Visit note: furnace builder, diffusion furnaces

They need an open, air-cooled SCR power pack: the AC switch, with its own heat sinking, that feeds one heating zone. The present supply is ending and they want 300 a year.

The zone draws up to 90 A rms continuously from 208 V, which can run 10% high and carries switching spikes that the pack must survive. The pack sits in a locked, guarded power cabinet behind their fuse and disconnect, so live outer surfaces are acceptable. The panel behind it is earthed. UL 508 spacings apply: 6.4 mm through air and 9.5 mm along surfaces from live metal to panel, plus 2.5 kV AC for 60 s.

Cabinet air is 20 to 40 °C, blown at 2 m/s or more parallel to the longer hole spacing below.

Fixed by their cabinet:
- Four panel holes on 203.2 x 114.3 mm. 8-32 screws come from behind, stand 3.5 to 4.3 mm out of the panel's face and are tightened to 1 N m.
- Line and load cables, AWG2, with lugs for 1/4-20 bolts at 6 N m. A cable may pull sideways with 100 N.
- Two isolated firing signals, each a twisted pair with No. 6 ring terminals.
- Room for 330 x 150 mm on the panel, standing out 165 mm, without their cables.

One fitter holds the pack up while another drives the screws, so 3.5 kg at most. A failed power device must be replaceable singly with hand tools. They will make an insulating cover to suit our pack; it should press on by hand, with about 80 N at each fastening point, and come off without tools.

Aim for a works cost under 250 dollars, with no more than 1,500 dollars of tooling.

For our quotation: we have saws, mills, a lathe, a router, a press brake, crimping benches and electrical test, and we buy in castings, extrusions, mouldings, sheet metal, plating, laminates, fasteners and electrical components.

## Design

**Sixty watts in each device**

The zone draws 90 A; I size for 100 A, so that a heater on the low side of its resistance doesn't use up the margin. Two thyristors in inverse parallel each carry alternate half waves: 100 x √2/π = 45 A average. At about 1.3 V that is roughly 60 W each, 120 W for the pack. The line can reach 229 V, a peak of 324 V, so I choose 800 V devices. The TO-94 stud case, rated 110 A, can be changed singly. A module with both devices inside would have to be replaced whole.

The stud is the anode, and in this circuit the two anodes are at different potentials. One common sink would need an insulating wafer. Mica 0.1 mm thick under a 27 mm hexagon adds about 0.33 K/W, or 20 K, and has to hold off the mains under the 5.5 kN that 14 N m puts on the stud. The cabinet is guarded, so I use two live sinks instead, with each stud straight on metal.

Side by side, two 127 mm sinks and their gap need 267 mm, and the panel gives 150. So they stand in line along the air, each 139.7 mm long with 12.7 mm between them. The second sink breathes air about 2 K warmer, which I accept.

**A sink with the device inside it**

A thyristor with its lead bent over needs about 65 mm above its seat. On top of a 127 mm sink that passes 165 mm. A flat base with a comb of fins beneath would leave fins some 83 mm deep. At 10 mm pitch their gaps are 7.7 mm, which is a slender die, and fins would have to be milled away for the nut.

An H section solves both. The web's top is 50.8 mm above the feet, the thyristor stands in the 33.4 mm channel above it, and the nut has a 40.2 mm tunnel below. Heat spreads up and down two walls into sixteen fins 2.3 mm thick, the middle ones at a tip pitch of 17.7 mm. The outermost ones, at 45 degrees, turn into feet and top flanges. The fins give about 16 x 2 x 0.045 x 0.14 = 0.20 m²; walls, channel and tunnel bring it to about 0.28 m². At 14 W/m²K the mean rise is 60/(14 x 0.28) = 15 K, so 55 °C. I estimate 63 °C at the seat, and 0.4 K/W to the junction adds 24 K: 87 °C, or near 90 on the downstream sink, against a limit of 125.

Copper would conduct better but weighs 3.3 times as much, and the aluminium sinks alone are already over 2 kg. So it is 6063-T6, extruded. Solid blocks would start at 6 kg for a sink of little over 1 kg. A die at an estimated 600 dollars costs a dollar a sink in the first year and fits the tooling budget. The holes are symmetric end to end, so one piece serves both places. The bars are sawn and black anodised, and then the web is milled bare, because the oxide would insulate the joints.

The web is 9.5 mm thick. That gives 1.5 diameters of thread for the 1/4-20 bolts: cathode lug at the inner end, furnace cable at the outer. The hexagon is 31.2 mm over its corners, so no socket fits round it in the channel. I sink a seat 2 mm deep and 27.4 mm across its flanks, which holds the hexagon while the nut is tightened from below.

**Off the panel, with the live rail screws sealed in**

Each sink has only two panel holes beneath it, in a line across the pack. On separate standoffs it would rock lengthwise. Two rails, one under each row of feet, tie the sinks together and pick up all four holes. A full plate would take 3.5 times the laminate and shut off the nuts.

Phenolic laminate stays firm under screws at sink temperature, and sawing and routing it needs no mould, which would break the tooling limit. The rail is 4.8 mm thick with a 2.4 mm cover bonded beneath: 7.2 mm from foot to panel. Two layers let me bury things. The 6-32 rail screws are live, so their heads are sunk 0.3 mm and sealed by the cover. The earthed mounting inserts have their heads in blind pockets, with 1.6 mm of solid laminate between them and the live feet. Their closed ends stop a long panel screw.

Along the surface, the worst path is at the rail ends: 1.6 mm of overhang, 4.8 down, 1.5 in and 2.4 down, 10.3 mm in all. With the cover flush it would be 8.8 and fail.

A 100 N cable pull acts 58 mm above the panel: 100 x 58/114.3 = 51 N, and about 59 N on the nearest insert because the cable bolt lies outboard of it. The cover traps the insert's head, at about 2 MPa. The panel screw's own clamping force goes through the brass pilot into the panel and leaves the laminate alone. If someone lifts the pack by one sink, the other half bends the rails at under 10 MPa.

**Crossing the gap**

Each cathode lead crosses to the other sink. It carries 100/√2 = 71 A rms, and I use 16 mm² silicone wire. The lugs rise at 30 degrees and are swung 30 degrees sideways, so that each lead passes beside the other's bolt.

A bought six-pole barrier strip bridges the gap on the rear ledges. Two poles serve each firing pair. The middle two hold a 250 V varistor, joined by jumpers to the cathode returns, so it sits across the switch and clips spikes of either sign. Two bought mushroom-stem fasteners on the outer ledge holes take the customer's cover.

**Order of building**

Sinks in line, rails screwed on from below, inserts bedded in epoxy, covers bonded and cured flat. Then thermal compound, thyristors, conical washers and nuts. The cathode lugs are bolted down while the channel is still open above; strip and fasteners follow, then the thin leads, jumpers and varistor.

**Check against the brief**

The varistor bars release: if it fails short, the heater holds the current to about 90 A, which the furnace's fuse lets pass, and the thin leads burn. The varistor must first get a fuse of its own, which carries the spikes yet blows before those leads overheat. The two pull against each other: a larger fuse rides out more, but is slower at 90 A. So I need the current and length of the worst spike from the furnace builder. Then I can look for a fuse whose melting I²t lies above that spike's, and check its blowing time at 90 A against what the AWG20 return leads stand. If none does both, those leads must be thicker or the varistor must be wired past them. The fuse's holder also needs a place clear of both sinks. The model still lacks this fuse.

- Size: met. 295 x 133 mm in a room of 330 x 150, and about 147 mm of the 165 out to the highest lead loop.
- Mass: met, 2.9 kg against 3.5.
- 90 A at 40 °C: estimated junction near 90 °C; to be tested with a heat run.
- Line voltage: met, 229 V against the varistor's 250.
- Switching spikes: missed as long as the varistor has no fuse. Spike survival is then to be tested.
- Spacings: met, 7.2 mm through air where 6.4 is asked and 10.3 mm along the surface where 9.5 is. This relies on a full bond. With an open glue line a screw head would be only about 7 mm from the panel.
- 2.5 kV: to be tested on every pack.
- Panel holes and screws: met. The inserts sit on 203.2 x 114.3 mm and are threaded 4.8 mm deep for screws that enter at most 4.3. Even without the knurl, 1 N m would shear the epoxy round a head at only 2.5 MPa.
- Cable bolts and signal terminals: met. 6 N m pulls a bolt with about 4.7 kN, or 50 MPa of shear in the web's thread, and the alloy shears at about 150. The signals go to the rear No. 6 screws of poles 1 and 2, 6 and 5.
- Cable pull: met by calculation, 59 N on an insert and 44 N on a foot screw, which 0.5 N m clamps with about 700 N.
- Cover: 80 N at the very tip of the 2 mm ledge gives about 70 MPa in the wall just below it, and the alloy yields at about 170. Fit and release are to be tested with the customer's cover.
- Single replacement: met with hand tools, but the pack must come off the panel to reach the nut, and the strip must be laid back to reach the lug bolts. The spare must come with its terminals crimped on.
- Cost: not costed. One die for both sinks, sawn laminate and standard bought parts serve it. The die takes an estimated 600 of the 1,500 dollars for tooling; part prices and our hours must be added up against the 250 before we quote.

Some weak spots remain. Without the blower the junction comes close to 125 °C, so both air and compound are essential. This stays open: I must ask the furnace builder whether firing stops when the air fails. If not, each sink needs a thermal cut-out. The 6-32 threads have only 2.5 to 2.9 turns in the thin flanges, hence 0.5 N m at most. The rails can't be unscrewed once the covers are bonded. Once the varistor's fuse has blown, the thyristors have no spike protection, so it must be a type that shows when it has blown. The cover fasteners sit lower than the strip and the lead loops, so the customer's cover must arch at least 12 mm above them.

design.py (build123d, millimetres) builds the pieces and their assembly, and ends with product, the parts list, where each made piece names the folder of its shop programs. Its other words: bodies: what moves as one, the first standing still; joins: how the copies of a body hold; order: each copy with the way it comes from, and how far; stands: false if it is held, hung or bolted down; mounted: what a wall, door or bench holds; part_of: the larger machine; yearly: how many are made in a year; spec: the ratings, loads, sizes and flows of such a product; harnesses: wires and cables with their ends, holds and runs, cut to length.

FILE: design.py
"""Furnace SCR power pack: two stud thyristors in inverse parallel, each on its own live heat sink.

It switches 100 A at 208 V. The sinks can't be earthed: guard, fuse, disconnect and firing board belong to the furnace.
So does the blower, which must pass 2 m/s of air at 40 C or less along the fins: the junctions then run near 90 C (limit 125).
"""
from math import cos, hypot, radians, sqrt, tan

from build123d import *


INCH = 25.4
ON_BASE = (Align.CENTER, Align.CENTER, Align.MIN)
HANGING = (Align.CENTER, Align.CENTER, Align.MAX)

# Threads
SCREW_D, SCREW_PITCH = 3.5, INCH / 32  # 6-32 UNC; 0.5 N m at most in the thin flanges
BOLT_D, BOLT_PITCH = 6.35, INCH / 20  # 1/4-20 UNC; 6 N m
STUD_D, STUD_PITCH = 12.7, INCH / 20  # 1/2-20 UNF of the TO-94 case
MOUNT_D, MOUNT_PITCH = 4.17, INCH / 32  # 8-32 UNC; 1 N m

# Heat sink; heights count from the underside of its feet, widths from its middle
SINK_L, SINK_W, SINK_H = 139.7, 127, 127
SINK_GAP = 12.7
WEB_TOP, WEB_T = 50.8, 9.5
CHANNEL_Y, TUNNEL_Y = 16.7, 20.1  # inner faces of the walls above and below the web
WALL_OUTSIDE = [(22.8, 29.5), (25.1, 38.5), (19.3, 95)]  # the wall is thickest at the web
LEDGE_TIP, LEDGE_TOP, LEDGE_BOTTOM = 29.3, 122.7, 5
LEDGE_T = 2
FIN_T, FIN_PITCH, FIRST_FIN = 2.3, 17.7, 21.7
FIN_ANGLES = [-25, -15.5, -4.5, 7, 18, 26.5]
LIP_W, LIP_END, LIP_H = 2.3, 1.4, 4.8
FOOT_KNEE, TOP_KNEE = 50.8, 49.8  # where the 45 degree fins turn into flanges
PORTS = [((25, 32.6), -35), ((25.5, 64), 1), ((26, 95.8), 36)]  # screw slots: centre, way of the mouth
PORT_W, PORT_MOUTH = 4.4, 2.6
PORT_BOSS = [(-10, -3.5), (3.9, -5), (3.9, 5), (-10, 3.5)]
CORNER_R, BEND_R, CROTCH_R = 0.7, 2, 2.8
END_TO_HOLE, END_TO_SPARE = 12.7, 35
FLANGE_HOLE_Y, LEDGE_HOLE_Y = 57.15, 21.7
STUD_HOLE, SPARE_HOLE = 13, 9.5
SPOT_D, SPOT_DEPTH = 32, 0.3
SEAT_AF, SEAT_R, SEAT_DEPTH = 27.4, 8.5, 2  # its flanks hold the TO-94 hexagon; floor flat to 0.025, Ra 1.6
FILM_T = 0.02  # joint compound, which fills the roughness between metal faces that touch

# Base rail, and the cover that is bonded under it; from sink to panel over 6.4 through air and 9.5 along the surface (UL 508)
RAIL_OVERHANG, COVER_SETBACK = 1.6, 1.5
RAIL_L, RAIL_W, RAIL_T, RAIL_R = 2 * (SINK_L + RAIL_OVERHANG) + SINK_GAP, 19, 4.8, 2
COVER_L, COVER_W, COVER_T = RAIL_L - 2 * COVER_SETBACK, RAIL_W - 2 * COVER_SETBACK, 2.4
HEAD_SUNK = 0.3  # the cover's epoxy seals and locks the live screw heads

# Mounting insert; its closed end keeps a long screw from the live foot
MOUNT_SPAN, MOUNT_THREAD_L = 8 * INCH, 4.8
MOUNT_HEAD_D, MOUNT_HEAD_H, MOUNT_PILOT_D = 8.9, 3.2, 6
MOUNT_POCKET, MOUNT_HOLE = 9, 6.4  # in rail and cover

# Thyristor, case TO-94
HEX_AF, HEX_H, STUD_L = 27, 9.5, 21
CAN_D, CAN_TOP, CAN_RIM = 23, 26.5, 1.2
POST_D, POST_TOP, SLEEVE_D = 6.6, 40.5, 8.2
PIN_D, PIN_TOP = 2, 31.5
GATE_PIN, RETURN_PIN = (-6.3, 0), (0, 6)  # 3 of glass between the pins and the rim
GATE_SLEEVE_D, GATE_SLEEVE_BORE = 4.2, 3
GATE_LEAN, GATE_LEAN_R, GATE_LEAN_L = 25, 10, 22  # the sleeved gate lead leans out of the way of the cathode lead

# Barrier strip, six poles in two rows
POLES, POLE_PITCH, ROW_PITCH = 6, 3 / 8 * INCH, 7.9
STRIP_L, STRIP_W, STRIP_H, STRIP_HOLE = 74, 16, 6, 4
BARRIER_T, BARRIER_W, BARRIER_H, BARRIER_R = 1.4, 22, 11, 4  # higher than every screw head and crimp
LINK_W, LINK_WAIST, LINK_T = 6.6, 4.6, 0.8
INSERT_D, INSERT_L, ANCHOR_D, ANCHOR_T = 5, 4.6, 6.2, 1  # moulded into the strip

# Varistor and cover buttons
VARISTOR_D, VARISTOR_T = 21, 4.4
VARISTOR_REACH, VARISTOR_DROP, VARISTOR_TILT = 17.6, 0.2, 7
LEAD_D, HOOK_R, LEAD_L = 0.8, 2.25, 10
BUTTON_D, BUTTON_T, STEM_H, STEM_PITCH = 20.6, 3, 2.3, 1.7
BUTTON_RIM_W, BUTTON_RIM_H = 1, 0.7

# Screws, nuts and washers (bore, outside, thickness)
SCREW_HOLE, FLAT_HEAD_D, HEAD_ANGLE = 3.8, 7, 82
PAN_HEAD_D, PAN_HEAD_H, SLOT_W, SLOT_DEPTH = 6.5, 2, 1, 0.9
RAIL_SCREW_L, BUTTON_SCREW_L, STRIP_SCREW_L, TERMINAL_SCREW_L = 12.7, 19.05, 9.5, 4.76
BOLT_L, BOLT_AF, BOLT_HEAD_H = 15.9, 11.1, 4
NUT_AF, NUT_H = 19.05, 7.9
STUD_WASHER = (12.8, 25.4, 1.85)  # conical, pressed flat by 14 N m on the nut
LUG_WASHER, LUG_LOCK_WASHER = (7.1, 15.9, 1.6), (6.4, 14, 1.5)  # the second is conical, pressed flat by its bolt

# Ring terminals: hole, ring, thickness, barrel (start, height, slope, diameter, length), bore for the strands
LUG_T, LUG_SWING = 0.6, 30
JUMPER_SPLAY = 2  # the bare barrels on poles 3 and 4 have the line voltage between them: set evenly, over 6.4 apart
GRIP_D, GRIP_BORE, GRIP_L = 3, 1.8, 2  # second crimp, on the insulation
CATHODE_LUG = dict(hole=6.8, ring=15, t=1.6, start=11.5, z=4.5, slope=30, d=7.5, length=8, bore=5.5)  # clears the other sink by over 6.4
JUMPER_LUG = dict(hole=3.7, ring=6.6, t=LUG_T, start=5, z=1.6, slope=0, d=3.2, length=4.8, bore=1.6)
LEAD_LUG = dict(hole=3.7, ring=6.6, t=LUG_T, start=6.8, z=-0.7, slope=-12, d=2.3, length=6.6, bore=1.1, grip=True)
GATE_LUG = dict(hole=3.7, ring=6.6, t=LUG_T, start=7, z=-0.8, slope=-22, d=3.3, length=6, bore=1.7)
BOOT_D, BOOT_START, BOOT_L = 5.6, 2, 11
LUG_SLEEVE = (CATHODE_LUG["d"] - 0.2, CATHODE_LUG["d"] + 1.2, CATHODE_LUG["length"])  # stretched over the barrel

# Wires, all fine-stranded and rated for 600 V and 180 C or more, since they run beside hot, live metal
POWER_WIRE, JUMPER_WIRE = "16 mm2 silicone 600 V", "AWG18 PTFE flex 600 V"
CONTROL_WIRE, THICK_GATE_WIRE = "AWG20 silicone 600 V", "AWG16 silicone 600 V"
PACK_AMPS = 100
CATHODE_AMPS = round(PACK_AMPS / sqrt(2))  # rms: each thyristor carries every other half wave
GATE_AMPS, VARISTOR_AMPS = 0.5, 0.001  # rms of a train of 1 A pulses; leakage between surges
DRESS_STEP = 3  # from point to point along a dressed lead

# Places in the pack
SINK_X = (SINK_L + SINK_GAP) / 2
STRIP_HOLE_X = (POLES + 1) * POLE_PITCH / 2
HOLE_X, SPARE_X, LEDGE_HOLE_X = SINK_L / 2 - END_TO_HOLE, SINK_L / 2 - END_TO_SPARE, SINK_X - STRIP_HOLE_X
FLANGE_HOLES = [(-HOLE_X, -FLANGE_HOLE_Y), (HOLE_X, -FLANGE_HOLE_Y), (HOLE_X, FLANGE_HOLE_Y), (-HOLE_X, FLANGE_HOLE_Y)]
LEDGE_HOLES = [(-LEDGE_HOLE_X, LEDGE_HOLE_Y), (LEDGE_HOLE_X, LEDGE_HOLE_Y)]
BOLT_HOLES = [(-HOLE_X, 0), (HOLE_X, 0)]
SPARE_HOLES = [(-SPARE_X, 0), (SPARE_X, 0)]
SIDES = (-1, 1)
RAIL_HOLES = [(side * SINK_X + end * HOLE_X, 0) for side in SIDES for end in SIDES]
RAIL_COUNTERSINK = FLAT_HEAD_D + 2 * HEAD_SUNK * tan(radians(HEAD_ANGLE / 2))
MOUNT_HOLES = [(side * MOUNT_SPAN / 2, 0) for side in SIDES]
MOUNT_POINTS = [[x, side * FLANGE_HOLE_Y, 0] for side in SIDES for x, _ in MOUNT_HOLES]
FOOT_Z = COVER_T + RAIL_T
WEB_Z, LEDGE_Z = FOOT_Z + WEB_TOP, FOOT_Z + LEDGE_TOP
CABLE_POINTS = [[side * (SINK_X + HOLE_X), 0, WEB_Z] for side in SIDES]  # line and load
LINK_Z = LEDGE_Z + STRIP_H + LINK_T
STRIP_Y, FRONT_ROW_Y = LEDGE_HOLE_Y - ROW_PITCH / 2, LEDGE_HOLE_Y - ROW_PITCH
POLE_X = {pole: (pole - (POLES + 1) / 2) * POLE_PITCH for pole in range(1, POLES + 1)}


def sink_section():
    """The extruded H section, with eight fins fanning out from each wall."""
    tip = SINK_W / 2
    with BuildSketch() as section:
        Polygon((0, LEDGE_BOTTOM), (LEDGE_TIP, LEDGE_BOTTOM), (LEDGE_TIP, LEDGE_BOTTOM + LEDGE_T),
                (TUNNEL_Y + LEDGE_T, LEDGE_BOTTOM + LEDGE_T), *WALL_OUTSIDE, (CHANNEL_Y + LEDGE_T, LEDGE_TOP - LEDGE_T),
                (LEDGE_TIP, LEDGE_TOP - LEDGE_T), (LEDGE_TIP, LEDGE_TOP), (0, LEDGE_TOP), align=None)
        for i, angle in enumerate(FIN_ANGLES):  # fins with hanging lips
            top, slope, depth = FIRST_FIN + i * FIN_PITCH, tan(radians(angle)), FIN_T / cos(radians(angle))
            root = top - (tip - CHANNEL_Y) * slope
            Polygon((CHANNEL_Y, root), (CHANNEL_Y, root - depth), (tip - LIP_W, top - LIP_W * slope - depth),
                    (tip - LIP_END, top - LIP_H), (tip, top - LIP_H), (tip, top), align=None)
        for knee, face, way in ((FOOT_KNEE, 0, 1), (TOP_KNEE, SINK_H, -1)):  # foot and top flange
            run = knee - CHANNEL_Y
            leg = [(CHANNEL_Y, run), (knee, 0), (tip, 0), (tip, FIN_T),
                   (knee + FIN_T * (sqrt(2) - 1), FIN_T), (CHANNEL_Y, run + FIN_T * sqrt(2))]
            Polygon(*[(y, face + way * z) for y, z in leg[::way]], align=None)
        ports = [Location(centre, angle) for centre, angle in PORTS]
        with Locations(ports):
            Polygon(*PORT_BOSS, align=None)
        Rectangle(TUNNEL_Y, WEB_TOP - WEB_T, align=Align.MIN, mode=Mode.SUBTRACT)
        with Locations((0, WEB_TOP)):
            Rectangle(CHANNEL_Y, SINK_H, align=Align.MIN, mode=Mode.SUBTRACT)
        corners = section.vertices().filter_by(lambda v: v.X > TUNNEL_Y + 1 or abs(v.Y - WEB_TOP) > WEB_T + 1)
        crotch = [corners.sort_by_distance((TUNNEL_Y, SINK_H - TOP_KNEE + TUNNEL_Y))[0]]
        bends = [corners.sort_by_distance(bend)[0] for bend in
                 ((CHANNEL_Y, LEDGE_TOP), (TUNNEL_Y, LEDGE_BOTTOM), (FOOT_KNEE, 0), (TOP_KNEE, SINK_H))]
        for group, radius in ((crotch, CROTCH_R), (bends, BEND_R), (corners - crotch - bends, CORNER_R)):
            fillet([section.vertices().sort_by(lambda v: hypot(v.X - c.X, v.Y - c.Y))[0] for c in group], radius)
        with Locations(ports):
            RectangleRounded(PORT_W, PORT_W, CORNER_R, mode=Mode.SUBTRACT)
            Rectangle(PORT_W, PORT_MOUTH, align=(Align.MIN, Align.CENTER), mode=Mode.SUBTRACT)
        mirror(about=Plane.YZ)
    return section.sketch


def make_heat_sink():
    with BuildPart() as sink:
        extrude(Plane.YZ * sink_section(), amount=SINK_L / 2, both=True)
        with BuildSketch(Plane.XY.offset(WEB_TOP)):
            RectangleRounded(SEAT_AF, SPOT_D, SEAT_R)
        extrude(amount=-SEAT_DEPTH, mode=Mode.SUBTRACT)
        with Locations((0, 0, WEB_TOP)):
            CounterBoreHole(STUD_HOLE / 2, SPOT_D / 2, SPOT_DEPTH, WEB_T)
            with Locations(SPARE_HOLES):
                Hole(SPARE_HOLE / 2, WEB_T)
            with Locations(BOLT_HOLES):  # cathode lug at the inner end, line or load cable at the outer
                Hole(BOLT_D / 2, WEB_T)
        with Locations((0, 0, FIN_T), (0, 0, SINK_H)), Locations(FLANGE_HOLES):
            Hole(SCREW_D / 2, FIN_T)
        with Locations((0, 0, LEDGE_TOP)), Locations(LEDGE_HOLES):
            Hole(SCREW_D / 2, LEDGE_T)
    return sink.part


def make_base_rail():
    with BuildPart() as rail:
        with BuildSketch():
            RectangleRounded(RAIL_L, RAIL_W, RAIL_R)
        extrude(amount=RAIL_T)
        with Locations(Rot(180, 0, 0)), Locations(RAIL_HOLES):
            CounterSinkHole(SCREW_HOLE / 2, RAIL_COUNTERSINK / 2, RAIL_T, HEAD_ANGLE)
        with Locations(Rot(180, 0, 0)), Locations(MOUNT_HOLES):
            Hole(MOUNT_POCKET / 2, MOUNT_HEAD_H)
    return rail.part


def make_rail_cover():
    with BuildPart() as cover:
        with BuildSketch():
            RectangleRounded(COVER_L, COVER_W, RAIL_R)
        extrude(amount=COVER_T)
        with Locations(MOUNT_HOLES):
            Hole(MOUNT_HOLE / 2)
    return cover.part


def make_mounting_insert():
    """The head is bedded in the rail and trapped by the cover; the pilot bears on the furnace's panel."""
    with BuildPart() as insert:
        Cylinder(MOUNT_PILOT_D / 2, COVER_T, align=ON_BASE)
        with Locations((0, 0, COVER_T)):
            Cylinder(MOUNT_HEAD_D / 2, MOUNT_HEAD_H, align=ON_BASE)  # knurled
        Hole(MOUNT_D / 2, MOUNT_THREAD_L)
    return insert.part


def hexagon(across_flats, height):
    """A hexagon with its upper corners turned off, for bolt, nut and thyristor."""
    with BuildPart() as blank:
        Cylinder(0.6 * across_flats, height, align=ON_BASE)
        chamfer(blank.edges().sort_by(Axis.Z)[-1], 0.11 * across_flats)
        with BuildSketch():
            RegularPolygon(across_flats / 2, 6, major_radius=False, rotation=30)
        extrude(amount=height, mode=Mode.INTERSECT)
    return blank.part


def make_thyristor():
    with BuildPart() as thyristor:
        add(hexagon(HEX_AF, HEX_H))
        Cylinder(STUD_D / 2, STUD_L, align=HANGING)  # anode
        Cylinder(HEX_AF / 2 - 0.5, HEX_H + 1.2, align=ON_BASE)  # weld flange
        Cylinder(CAN_D / 2, CAN_TOP, align=ON_BASE)
        fillet(thyristor.edges().sort_by(Axis.Z)[-1], 1)
        with Locations((0, 0, CAN_TOP)):
            Hole(CAN_D / 2 - CAN_RIM, 0.6)  # the glass seal parts the pins from the case; drawn as one solid
        Cylinder(POST_D / 2, POST_TOP, align=ON_BASE)  # cathode
        with Locations(GATE_PIN, RETURN_PIN):
            Cylinder(PIN_D / 2, PIN_TOP, align=ON_BASE)
    return thyristor.part


def make_ring(bore, outside, height):
    """A plain washer or sleeve."""
    with BuildPart() as ring:
        Cylinder(outside / 2, height, align=ON_BASE)
        Hole(bore / 2)
    return ring.part


def gate_sleeve_path():
    with BuildLine(Plane.XZ) as path:
        upright = Line((GATE_PIN[0], CAN_TOP), (GATE_PIN[0], PIN_TOP))
        bend = JernArc(upright @ 1, upright % 1, GATE_LEAN_R, GATE_LEAN)
        PolarLine(bend @ 1, GATE_LEAN_L, 90 + GATE_LEAN)
    return path.wire()


def make_gate_sleeve():
    with BuildPart() as sleeve:
        with BuildSketch(Plane((*GATE_PIN, CAN_TOP))):
            Circle(GATE_SLEEVE_D / 2)
            Circle(GATE_SLEEVE_BORE / 2, mode=Mode.SUBTRACT)
        sweep(path=gate_sleeve_path())
        with Locations((*GATE_PIN, CAN_TOP)):  # shrunk onto the pin
            add(make_ring(PIN_D, GATE_SLEEVE_BORE, PIN_TOP - CAN_TOP))
    return sleeve.part


def make_stud_nut():
    with BuildPart() as nut:
        add(hexagon(NUT_AF, NUT_H))
        Hole(STUD_D / 2)
    return nut.part


def make_lug_bolt():
    with BuildPart() as bolt:
        add(hexagon(BOLT_AF, BOLT_HEAD_H))
        Cylinder(BOLT_D / 2, BOLT_L, align=HANGING)
    return bolt.part


def make_pan_screw(length):
    with BuildPart() as screw:
        Cylinder(PAN_HEAD_D / 2, PAN_HEAD_H, align=ON_BASE)
        fillet(screw.edges().sort_by(Axis.Z)[-1], 0.9)
        Cylinder(SCREW_D / 2, length, align=HANGING)
        with Locations((0, 0, PAN_HEAD_H)):
            Box(PAN_HEAD_D, SLOT_W, SLOT_DEPTH, align=HANGING, mode=Mode.SUBTRACT)
    return screw.part


def make_flat_screw(length):
    with BuildPart() as screw:
        Cone(SCREW_D / 2, FLAT_HEAD_D / 2, (FLAT_HEAD_D - SCREW_D) / 2 / tan(radians(HEAD_ANGLE / 2)), align=HANGING)
        Cylinder(SCREW_D / 2, length, align=HANGING)
        Box(FLAT_HEAD_D, SLOT_W, SLOT_DEPTH, align=HANGING, mode=Mode.SUBTRACT)
    return screw.part


def barrel(lug, along=0):
    """A plane across a ring terminal's barrel, facing the wire."""
    slope = tan(radians(lug["slope"]))
    return Plane((lug["start"], 0, lug["z"]), x_dir=(0, 1, 0), z_dir=(1, 0, slope)).offset(along)


def make_lug(lug):
    neck_l, neck_w = 0.65 * lug["ring"], 0.6 * lug["ring"]
    with BuildPart() as terminal:
        with BuildSketch():
            Circle(lug["ring"] / 2)
            Rectangle(neck_l, neck_w, align=(Align.MIN, Align.CENTER))
            Circle(lug["hole"] / 2, mode=Mode.SUBTRACT)
        extrude(amount=lug["t"])
        with BuildSketch(Plane.YZ.offset(neck_l)):
            Rectangle(neck_w, lug["t"], align=(Align.CENTER, Align.MIN))
        with BuildSketch(barrel(lug)):
            Rectangle(0.68 * lug["d"], 0.68 * lug["d"])
        loft()
        with Locations(barrel(lug)):
            Cylinder(lug["d"] / 2, lug["length"], align=ON_BASE)
        with Locations(barrel(lug, 1)):
            Cylinder(lug["bore"] / 2, lug["length"], align=ON_BASE, mode=Mode.SUBTRACT)
        if lug.get("grip"):
            with Locations(barrel(lug, lug["length"])):
                Cylinder(GRIP_D / 2, GRIP_L, align=HANGING)
                Hole(GRIP_BORE / 2, GRIP_L)
    return terminal.part


def make_barrier_strip():
    with BuildPart() as strip:
        with BuildSketch():
            RectangleRounded(STRIP_L, STRIP_W, 1)
        extrude(amount=STRIP_H)
        with BuildSketch(*[Plane.YZ.offset((i - POLES / 2) * POLE_PITCH) for i in range(POLES + 1)]) as barrier:
            Rectangle(BARRIER_W, BARRIER_H, align=(Align.CENTER, Align.MIN))
            fillet(barrier.vertices().group_by(Axis.Y)[-1], BARRIER_R)
        extrude(amount=BARRIER_T / 2, both=True)
        with GridLocations(2 * STRIP_HOLE_X, ROW_PITCH, 2, 2):
            Hole(STRIP_HOLE / 2)
        with Locations((0, 0, STRIP_H + LINK_T)), GridLocations(POLE_PITCH, 0, POLES, 1):
            add(make_terminal_link(), mode=Mode.SUBTRACT)
            with GridLocations(0, ROW_PITCH, 1, 2):
                Hole(INSERT_D / 2, LINK_T + INSERT_L)  # closed underneath
    return strip.part


def make_terminal_link():
    with BuildPart() as link:
        Box(LINK_WAIST, ROW_PITCH, LINK_T, align=HANGING)
        with GridLocations(0, ROW_PITCH, 1, 2):
            Cylinder(LINK_W / 2, LINK_T, align=HANGING)
            Cylinder(INSERT_D / 2, LINK_T + INSERT_L, align=HANGING)
            with Locations((0, 0, -LINK_T - INSERT_L)):
                Cylinder(ANCHOR_D / 2, ANCHOR_T, align=ON_BASE)
            Hole(SCREW_D / 2)
    return link.part


def make_varistor_lead():
    """A wire hooked clockwise round the screw at the origin."""
    with BuildPart() as lead:
        with BuildLine(Plane.XY.offset(LEAD_D / 2)):
            Line((HOOK_R, LEAD_L), (HOOK_R, 0))
            CenterArc((0, 0), HOOK_R, 0, -200)
        with BuildSketch(Plane((HOOK_R, LEAD_L, LEAD_D / 2), z_dir=(0, 1, 0))):
            Circle(LEAD_D / 2)
        sweep()
    return lead.part


def make_varistor():
    """The origin lies midway between the two screws that hold its leads."""
    disc = Location((HOOK_R, VARISTOR_REACH, -VARISTOR_DROP), (-VARISTOR_TILT, 0, 0))
    with BuildPart() as varistor:
        with Locations(disc):
            Cylinder(VARISTOR_D / 2, VARISTOR_T)
        fillet(varistor.edges().filter_by(GeomType.CIRCLE), 0.45 * VARISTOR_T)
        with Locations([disc * Pos(side * 3, -3, side * 1.8) for side in SIDES]):  # the leads under the coating
            Cylinder(1, 9, rotation=(90, 0, 0))
        with GridLocations(POLE_PITCH, 0, 2, 1):
            add(make_varistor_lead(), mode=Mode.SUBTRACT)
    return varistor.part


def make_cover_button():
    """A reclosable fastener with mushroom-headed stems, for the furnace's cover, which arches over strip and leads."""
    with BuildPart() as stem:
        Cylinder(0.3, STEM_H, align=ON_BASE)
        with Locations((0, 0, STEM_H)):
            Cone(0.6, 0.3, 0.5, align=HANGING)
    field = [spot for spot in GridLocations(STEM_PITCH, STEM_PITCH, 11, 11)
             if FLAT_HEAD_D / 2 + 0.7 < spot.position.length < BUTTON_D / 2 - 1.5]
    with BuildPart() as button:
        Cylinder(BUTTON_D / 2, BUTTON_T + BUTTON_RIM_H, align=ON_BASE)
        fillet(button.edges().filter_by(GeomType.CIRCLE), 0.5)
        with Locations((0, 0, BUTTON_T)):
            Cylinder(BUTTON_D / 2 - BUTTON_RIM_W, BUTTON_RIM_H, align=ON_BASE, mode=Mode.SUBTRACT)
            CounterSinkHole(SCREW_HOLE / 2, FLAT_HEAD_D / 2, BUTTON_T, HEAD_ANGLE)
            with Locations(field):
                add(stem.part)
    return button.part


# Wiring. Sink 1 is LINE and sink 2 LOAD; each is the anode of its thyristor and takes the other's cathode lead.
# Poles 1 and 6 are the gates, 2 and 5 the cathode returns (K1 at the potential of LOAD, K2 of LINE), 3 and 4 the varistor.
# The furnace brings AWG2 cables to the outer web holes, and a twisted pair each to rear screws 1 and 2, 6 and 5
def on_pole(pole, layer=0, swing=0):
    return Location((POLE_X[pole], FRONT_ROW_Y, LINK_Z + layer * LUG_T), swing - 90)


THYRISTOR_AT = [Pos(side * SINK_X, 0, WEB_Z - SEAT_DEPTH) for side in SIDES]
CATHODE_LUG_AT = [Location((side * (SINK_X - HOLE_X), 0, WEB_Z), 90 + side * 90 - LUG_SWING) for side in SIDES]
LEAD_LUG_AT = [on_pole(1, swing=5), on_pole(2, swing=-10), on_pole(5, swing=20)]
JUMPER_LUG_AT = [on_pole(2, 1), on_pole(3, swing=-JUMPER_SPLAY), on_pole(4, swing=JUMPER_SPLAY), on_pole(5, 1, -12)]
GATE_LUG_AT = on_pole(6)
LUGS_ON_POLE = {1: 1, 2: 2, 3: 1, 4: 1, 5: 2, 6: 1}
VARISTOR_POLES = (3, 4)
TERMINAL_SCREW_AT = [on_pole(pole, lugs, 45) for pole, lugs in LUGS_ON_POLE.items()] + [
    Location((POLE_X[pole], LEDGE_HOLE_Y, LINK_Z + LEAD_D * (pole in VARISTOR_POLES)), slot)
    for pole, slot in enumerate((45, 0, 30, 70, -35, 0), 1)]  # the rear screw of pole 6, for the second gate signal

# Ways of the leads: held by their own ends, with no clip, and dressed 1.5 or more off the sinks
CATHODE_ROUTE_2 = [(71, -1.5, 110.5), (58.5, -5.5, 117), (42.5, -10, 111.5), (28.5, -11, 92), (18.5, -10.5, 82.5)]
CATHODE_ROUTE_1 = [(-x, -y, z) for x, y, z in CATHODE_ROUTE_2]
GATE_ROUTE_1 = [(-84, -7, 133), (-76, -19, 138), (-64, -32, 142), (-49, -30, 142), (-32, -10, 135), (-25, -6, 134)]
GATE_ROUTE_2 = [*[(THYRISTOR_AT[1] * gate_sleeve_path()) @ part for part in (0.25, 0.5, 0.75, 1)],
                (57, 1, 120), (89, 26, 143), (96, 19, 145), (92, -14, 139), (68, -44, 135), (48, -48, 138), (35, -40, 133), (25, -20, 134),
                (GATE_LUG_AT * barrel(GATE_LUG, BOOT_START + BOOT_L).location).position]
RETURN_ROUTE_1 = [(-76, 6, 107), (-67, -26, 140), (-54, -33, 140), (-38, -29, 139), (-20, -9, 133)]
RETURN_ROUTE_2 = [(73, 12, 102), (62, 13, 114), (33, -5, 135), (28, -6, 137), (23, -5, 136)]
JUMPER_ROUTE_1 = [(-15, -3, 136), (-17, -3, 128), (-14, 7, 122), (-7, 7, 121), (-3, -1, 125), (-5, 0, 137)]
JUMPER_ROUTE_2 = [(12, -1, 137), (13, -3, 133), (9, 7, 119.5), (3, 8, 121), (1, -3, 132), (4, -1, 137)]


def lug_end(place, lug):
    mouth = Plane(place * barrel(lug, lug["length"]).location)
    return {"at": list(mouth.origin), "out": list(mouth.z_dir)}


def at_thyristor(number, electrode, pin=(0, 0), top=PIN_TOP):
    """The fixed end of a lead that comes with the thyristor."""
    at = THYRISTOR_AT[number - 1] * Pos(*pin, top)
    return {f"SCR{number} {electrode}": {"on": f"Thyristor-{number}", "by": "lead", "at": list(at.position), "out": [0, 0, 1]}}


def at_sink(number):
    """A crimped lug under the 1/4 inch bolt of a heat sink."""
    return {f"sink {number}": {"on": f"Heat sink-{number}", "drawn": f"Cathode lug-{number}", "by": "ring M6",
                               **lug_end(CATHODE_LUG_AT[number - 1], CATHODE_LUG)}}


def at_strip(pole, terminal, place, lug):
    """A crimped ring terminal under the No. 6 front screw of a pole."""
    return {f"pole {pole}": {"on": f"Terminal link-{pole}", "drawn": terminal, "by": "ring M3.5", **lug_end(place, lug)}}


def lead(name, net, wire, amps, route, ends):
    """One wire, which leaves both ends squarely and is dressed by hand in a fair curve as its terminal goes on."""
    (start, first), (end, last) = ends.items()
    curve = Edge.make_spline([Vector(point) for point in (first["at"], *route, last["at"])],
                             [Vector(first["out"]), -Vector(last["out"])], scale=False)
    steps = round(curve.length / DRESS_STEP)
    via = [start, round(curve.length), *[list(curve @ (i / steps)) for i in range(1, steps)], end]
    return {"name": name, "after": last["drawn"], "ends": ends, "runs": [{"via": via, "dressed": True}],
            "wires": [[net, f"{start}.1", f"{end}.1", wire, amps]]}


def bought(name, material, finish, grams, *threads):
    return {"bought": name, "material": material, "finish": finish, "grams": grams, "threads": list(threads)}


def thread(end, d=SCREW_D, pitch=SCREW_PITCH, male=True, y=0):
    return {"male": male, "d": d, "pitch": pitch, "from": [0, y, 0], "to": [0, y, end]}


def copies(name, count=2):
    return [f"{name}-{i + 1}" for i in range(count)]


def put(names, travel, way=1):
    return {"put": names, "from": [0, 0, way], "travel": travel}


if __name__ == "__main__":
    sink, rail, thyristor, button = make_heat_sink(), make_base_rail(), make_thyristor(), make_cover_button()
    rail_screw, terminal_screw = make_flat_screw(RAIL_SCREW_L), make_pan_screw(TERMINAL_SCREW_L)
    under_web = [Location((side * SINK_X, 0, WEB_Z - WEB_T), (180, 0, 0)) for side in SIDES]
    on_lug = [at * Pos(0, 0, CATHODE_LUG["t"]) for at in CATHODE_LUG_AT]
    under_rail = [Location((x, side * FLANGE_HOLE_Y, COVER_T + HEAD_SUNK), (180, 0, 0)) for side in SIDES for x, _ in RAIL_HOLES]
    button_at = [Pos(side * (SINK_X + LEDGE_HOLE_X), LEDGE_HOLE_Y, LEDGE_Z) for side in SIDES]
    assembly = Compound(children=[
        *[Pos(side * SINK_X, 0, FOOT_Z) * sink for side in SIDES],  # Heat sink
        *[Pos(0, side * FLANGE_HOLE_Y, COVER_T) * rail for side in SIDES],  # Base rail
        *[at * rail_screw for at in under_rail],  # Rail screw
        *[Pos(*at) * make_mounting_insert() for at in MOUNT_POINTS],  # Mounting insert
        *[Pos(0, side * FLANGE_HOLE_Y, 0) * make_rail_cover() for side in SIDES],  # Rail cover
        *[at * make_ring(STUD_HOLE, HEX_AF, FILM_T) for at in THYRISTOR_AT],  # Seat compound
        *[at * make_ring(CATHODE_LUG["hole"], CATHODE_LUG["ring"], FILM_T) for at in CATHODE_LUG_AT],  # Lug compound
        *[at * thyristor for at in THYRISTOR_AT],  # Thyristor
        *[at * Pos(0, 0, CAN_TOP) * make_ring(POST_D, SLEEVE_D, POST_TOP - CAN_TOP) for at in THYRISTOR_AT],  # Cathode sleeve
        THYRISTOR_AT[1] * make_gate_sleeve(),  # Gate sleeve-1
        *[at * make_ring(*STUD_WASHER) for at in under_web],  # Stud washer
        *[at * Pos(0, 0, STUD_WASHER[2]) * make_stud_nut() for at in under_web],  # Stud nut
        *[at * make_lug(CATHODE_LUG) for at in CATHODE_LUG_AT],  # Cathode lug
        CATHODE_LUG_AT[0] * barrel(CATHODE_LUG).location * make_ring(*LUG_SLEEVE),  # Lug sleeve-1
        *[at * make_ring(*LUG_WASHER) for at in on_lug],  # Lug washer
        *[at * Pos(0, 0, LUG_WASHER[2]) * make_ring(*LUG_LOCK_WASHER) for at in on_lug],  # Lug lock washer
        *[at * Pos(0, 0, LUG_WASHER[2] + LUG_LOCK_WASHER[2]) * make_lug_bolt() for at in on_lug],  # Lug bolt
        Pos(0, STRIP_Y, LEDGE_Z) * make_barrier_strip(),  # Barrier strip-1
        *[Pos(x, STRIP_Y, LINK_Z) * make_terminal_link() for x in POLE_X.values()],  # Terminal link
        *[Pos(side * STRIP_HOLE_X, LEDGE_HOLE_Y, LEDGE_Z + STRIP_H) * make_pan_screw(STRIP_SCREW_L) for side in SIDES],  # Strip screw
        *[at * make_lug(LEAD_LUG) for at in LEAD_LUG_AT],  # Lead terminal
        *[at * make_lug(JUMPER_LUG) for at in JUMPER_LUG_AT],  # Jumper terminal
        GATE_LUG_AT * make_lug(GATE_LUG),  # Gate terminal-1
        GATE_LUG_AT * barrel(GATE_LUG, BOOT_START).location * make_ring(GATE_LUG["d"], BOOT_D, BOOT_L),  # Terminal sleeve-1
        Pos(0, LEDGE_HOLE_Y, LINK_Z) * make_varistor(),  # Varistor-1
        *[Pos(POLE_X[pole], LEDGE_HOLE_Y, LINK_Z) * make_varistor_lead() for pole in VARISTOR_POLES],  # Varistor lead
        *[at * terminal_screw for at in TERMINAL_SCREW_AT],  # Terminal screw
        *[at * button for at in button_at],  # Cover button
        *[at * Pos(0, 0, BUTTON_T) * make_flat_screw(BUTTON_SCREW_L) for at in button_at],  # Button screw
    ])

THYRISTOR = "stud thyristor TO-94 with leads, 800 V 110 A, 60 W loss"
STRIP = "barrier terminal strip, 6 poles, double row, 3/8 inch pitch, 300 V 15 A"
VARISTOR = "metal oxide varistor 20 mm, 250 V AC"
SLEEVED_TERMINAL = "insulated crimp ring terminal No. 6, red"
INSERTS = copies("Mounting insert", len(MOUNT_POINTS))
TERMINAL_SCREWS = copies("Terminal screw", len(TERMINAL_SCREW_AT))

product = {
    "name": "Furnace SCR power pack",
    "yearly": 300,
    "part_of": "diffusion furnace",
    "pieces": {
        "Heat sink": {"folder": "heat_sink", "material": "aluminium 6063-T6", "finish": "black anodised"},  # the web's top and the holes are bare
        "Base rail": {"folder": "base_rail", "material": "phenolic laminate", "finish": "#5e412c plastic"},
        "Rail cover": {"folder": "rail_cover", "material": "phenolic laminate", "finish": "#5e412c plastic"},
        "Rail screw": bought("countersunk screw 6-32 x 1/2, slotted", "steel", "blackened steel", 1, thread(-RAIL_SCREW_L)),
        "Mounting insert": bought("blind knurled insert with pilot, 8-32 x 7/32", "brass", "brass", 1.7,
                                  thread(MOUNT_THREAD_L, MOUNT_D, MOUNT_PITCH, male=False)),
        "Seat compound": bought("thermal joint compound for stud devices", "grease", "#b4b4ac paint", 0.03),
        "Lug compound": bought("oxide-inhibiting joint compound for copper on aluminium", "grease", "#8c8c88 paint", 0.01),
        "Thyristor": bought(THYRISTOR, "copper, nickel plated", "steel", 130, thread(-STUD_L, STUD_D, STUD_PITCH)),  # its can is steel
        "Cathode sleeve": bought(THYRISTOR, "silicone", "#a0202c plastic", 0.4),
        "Gate sleeve": bought(THYRISTOR, "silicone", "black plastic", 0.4),
        "Stud washer": bought("conical spring washer 1/2 x 1 x 0.073 inch", "spring steel", "zinc steel", 5.5),
        "Stud nut": bought("hexagon jam nut 1/2-20", "zinc steel", "zinc steel", 12, thread(NUT_H, STUD_D, STUD_PITCH, male=False)),
        "Cathode lug": bought("bare ring terminal 16 mm2, 1/4 stud, angled 30 degrees", "copper, tinned", "tin", 4.5),
        "Lug sleeve": bought("silicone sleeve 7.3 x 8", "silicone", "#8e1c26 plastic", 0.15),
        "Lug washer": bought("flat washer 1/4", "zinc steel", "zinc steel", 2),
        "Lug lock washer": bought("conical spring washer DIN 6796, 6.4 x 14 x 1.5", "spring steel", "zinc steel", 1.4),
        "Lug bolt": bought("hexagon bolt 1/4-20 x 5/8", "zinc steel", "zinc steel", 7, thread(-BOLT_L, BOLT_D, BOLT_PITCH)),
        "Barrier strip": bought(STRIP, "bakelite", "black plastic", 13),
        "Terminal link": bought(STRIP, "brass, nickel plated", "nickel", 1,
                                *[thread(-LINK_T - INSERT_L, male=False, y=side * ROW_PITCH / 2) for side in SIDES]),
        "Strip screw": bought("pan head screw 6-32 x 3/8, slotted", "zinc steel", "zinc steel", 1.1, thread(-STRIP_SCREW_L)),
        "Lead terminal": bought("bare ring terminal 0.5 mm2, No. 6, long barrel", "copper, tinned", "tin", 0.4),
        "Jumper terminal": bought("bare ring terminal 1 mm2, No. 6", "copper, tinned", "tin", 0.4),
        "Gate terminal": bought(SLEEVED_TERMINAL, "copper, tinned", "tin", 0.6),
        "Terminal sleeve": bought(SLEEVED_TERMINAL, "PA6", "#c8202c plastic", 0.2),
        "Varistor": bought(VARISTOR, "zinc oxide ceramic in epoxy", "#d02a44 plastic", 7),
        "Varistor lead": bought(VARISTOR, "copper, tinned", "tin", 0.1),
        "Terminal screw": bought("pan head screw 6-32 x 3/16, slotted", "brass, nickel plated", "nickel", 0.8, thread(-TERMINAL_SCREW_L)),
        "Cover button": bought("reclosable mushroom fastener, rigid disc 13/16 inch", "PP", "black plastic", 1.2),
        "Button screw": bought("countersunk screw 6-32 x 3/4, slotted", "steel", "blackened steel", 1.3, thread(-BUTTON_SCREW_L)),
    },
    "bodies": {"pack": []},
    "joins": [
        ["Lug sleeve-1", "Cathode lug-1", "press"],  # the end of the lead's sleeving, stretched on
        *[[cover, rail, "glue"] for cover, rail in zip(copies("Rail cover"), copies("Base rail"))],  # epoxy for 120 C, over the whole sanded face
        *[[insert, f"Base rail-{i // 2 + 1}", "glue"] for i, insert in enumerate(INSERTS)],
    ],
    "stands": False,
    "mounted": INSERTS,  # screwed from behind the furnace's panel
    "harnesses": [  # all terminals are crimped on at the bench
        lead("Cathode lead 1", "LOAD", f"{POWER_WIRE} orange", CATHODE_AMPS, CATHODE_ROUTE_1,
             at_thyristor(1, "cathode", top=POST_TOP) | at_sink(2)),
        lead("Cathode lead 2", "LINE", f"{POWER_WIRE} red", CATHODE_AMPS, CATHODE_ROUTE_2,
             at_thyristor(2, "cathode", top=POST_TOP) | at_sink(1)),
        lead("Gate lead 1", "G1", f"{CONTROL_WIRE} white", GATE_AMPS, GATE_ROUTE_1,
             at_thyristor(1, "gate", GATE_PIN) | at_strip(1, "Lead terminal-1", LEAD_LUG_AT[0], LEAD_LUG)),
        lead("Gate lead 2", "G2", f"{THICK_GATE_WIRE} white", GATE_AMPS, GATE_ROUTE_2,
             at_thyristor(2, "gate", GATE_PIN) | at_strip(6, "Gate terminal-1", GATE_LUG_AT, GATE_LUG)),
        lead("Return lead 1", "K1", f"{CONTROL_WIRE} red", GATE_AMPS, RETURN_ROUTE_1,
             at_thyristor(1, "return", RETURN_PIN) | at_strip(2, "Lead terminal-2", LEAD_LUG_AT[1], LEAD_LUG)),
        lead("Return lead 2", "K2", f"{CONTROL_WIRE} red", GATE_AMPS, RETURN_ROUTE_2,
             at_thyristor(2, "return", RETURN_PIN) | at_strip(5, "Lead terminal-3", LEAD_LUG_AT[2], LEAD_LUG)),
        lead("Jumper 1", "K1", f"{JUMPER_WIRE} red", VARISTOR_AMPS, JUMPER_ROUTE_1,
             at_strip(2, "Jumper terminal-1", JUMPER_LUG_AT[0], JUMPER_LUG) | at_strip(3, "Jumper terminal-2", JUMPER_LUG_AT[1], JUMPER_LUG)),
        lead("Jumper 2", "K2", f"{JUMPER_WIRE} red", VARISTOR_AMPS, JUMPER_ROUTE_2,
             at_strip(5, "Jumper terminal-4", JUMPER_LUG_AT[3], JUMPER_LUG) | at_strip(4, "Jumper terminal-3", JUMPER_LUG_AT[2], JUMPER_LUG)),
    ],
    "order": [
        {"put": copies("Heat sink")},
        put(copies("Base rail"), 20, -1),
        put(copies("Rail screw", 8), 20, -1),
        put(INSERTS, 20, -1),
        put(copies("Rail cover"), 20, -1),
        *[put(copies(name), 100) for name in ("Seat compound", "Lug compound")],  # spread on freshly scoured metal
        put(["Thyristor-1", "Cathode sleeve-1"], 110),
        put(["Thyristor-2", "Cathode sleeve-2", "Gate sleeve-1"], 110),
        *[put(copies(name), 60, -1) for name in ("Stud washer", "Stud nut")],  # the seat keeps the hexagon from turning
        {"group": "sleeved lug", "steps": [
            {"put": ["Cathode lug-1"]},
            {"put": ["Lug sleeve-1"], "from": lug_end(CATHODE_LUG_AT[0], CATHODE_LUG)["out"], "travel": 12}]},
        put(["@sleeved lug"], 100),
        put(["Cathode lug-2"], 100),
        *[put(copies(name), 100) for name in ("Lug washer", "Lug lock washer", "Lug bolt")],
        put(["Barrier strip-1", *copies("Terminal link", POLES)], 20),
        put(copies("Strip screw"), 20),
        put(copies("Cover button"), 20),
        put(copies("Button screw"), 30),
        put(copies("Lead terminal", 3), 20),
        put(["Gate terminal-1", "Terminal sleeve-1"], 20),
        put(copies("Jumper terminal", 4), 20),  # on poles 2 and 5 back to back with the return's ring: two to a screw at most
        put(TERMINAL_SCREWS[:POLES], 20),  # front row, 0.8 N m
        put(["Varistor-1", *copies("Varistor lead")], 20),
        put(TERMINAL_SCREWS[POLES:], 20),
    ],
    "spec": {
        "size": [RAIL_L, 2 * FLANGE_HOLE_Y + RAIL_W, LEDGE_Z + BARRIER_H],
        "grams": 2900,
        "volts": 208,  # 10% high still lies under the varistor's 250
        "watts": 120,  # the most heat that it sheds; the load that it switches is 20.8 kW
        "range_c": [20, 40],  # cabinet air
        "air_m_per_s": 2,  # along the fins
        "loads": [*[{"on": button, "newtons": 100, "way": [0, 0, -1]} for button in copies("Cover button")],  # pressing a cover on
                  *[{"on": name, "newtons": 120, "way": [0, 1, 0], "at": at} for name, at in zip(copies("Heat sink"), CABLE_POINTS)]],  # cable pull
        "mates": [*[[name, "1/4-20", at, [0, 0, 1]] for name, at in zip(copies("Heat sink"), CABLE_POINTS)],  # with compound and conical washers
                  *[[name, "8-32", at, [0, 0, -1]] for name, at in zip(INSERTS, MOUNT_POINTS)]],
    },
}
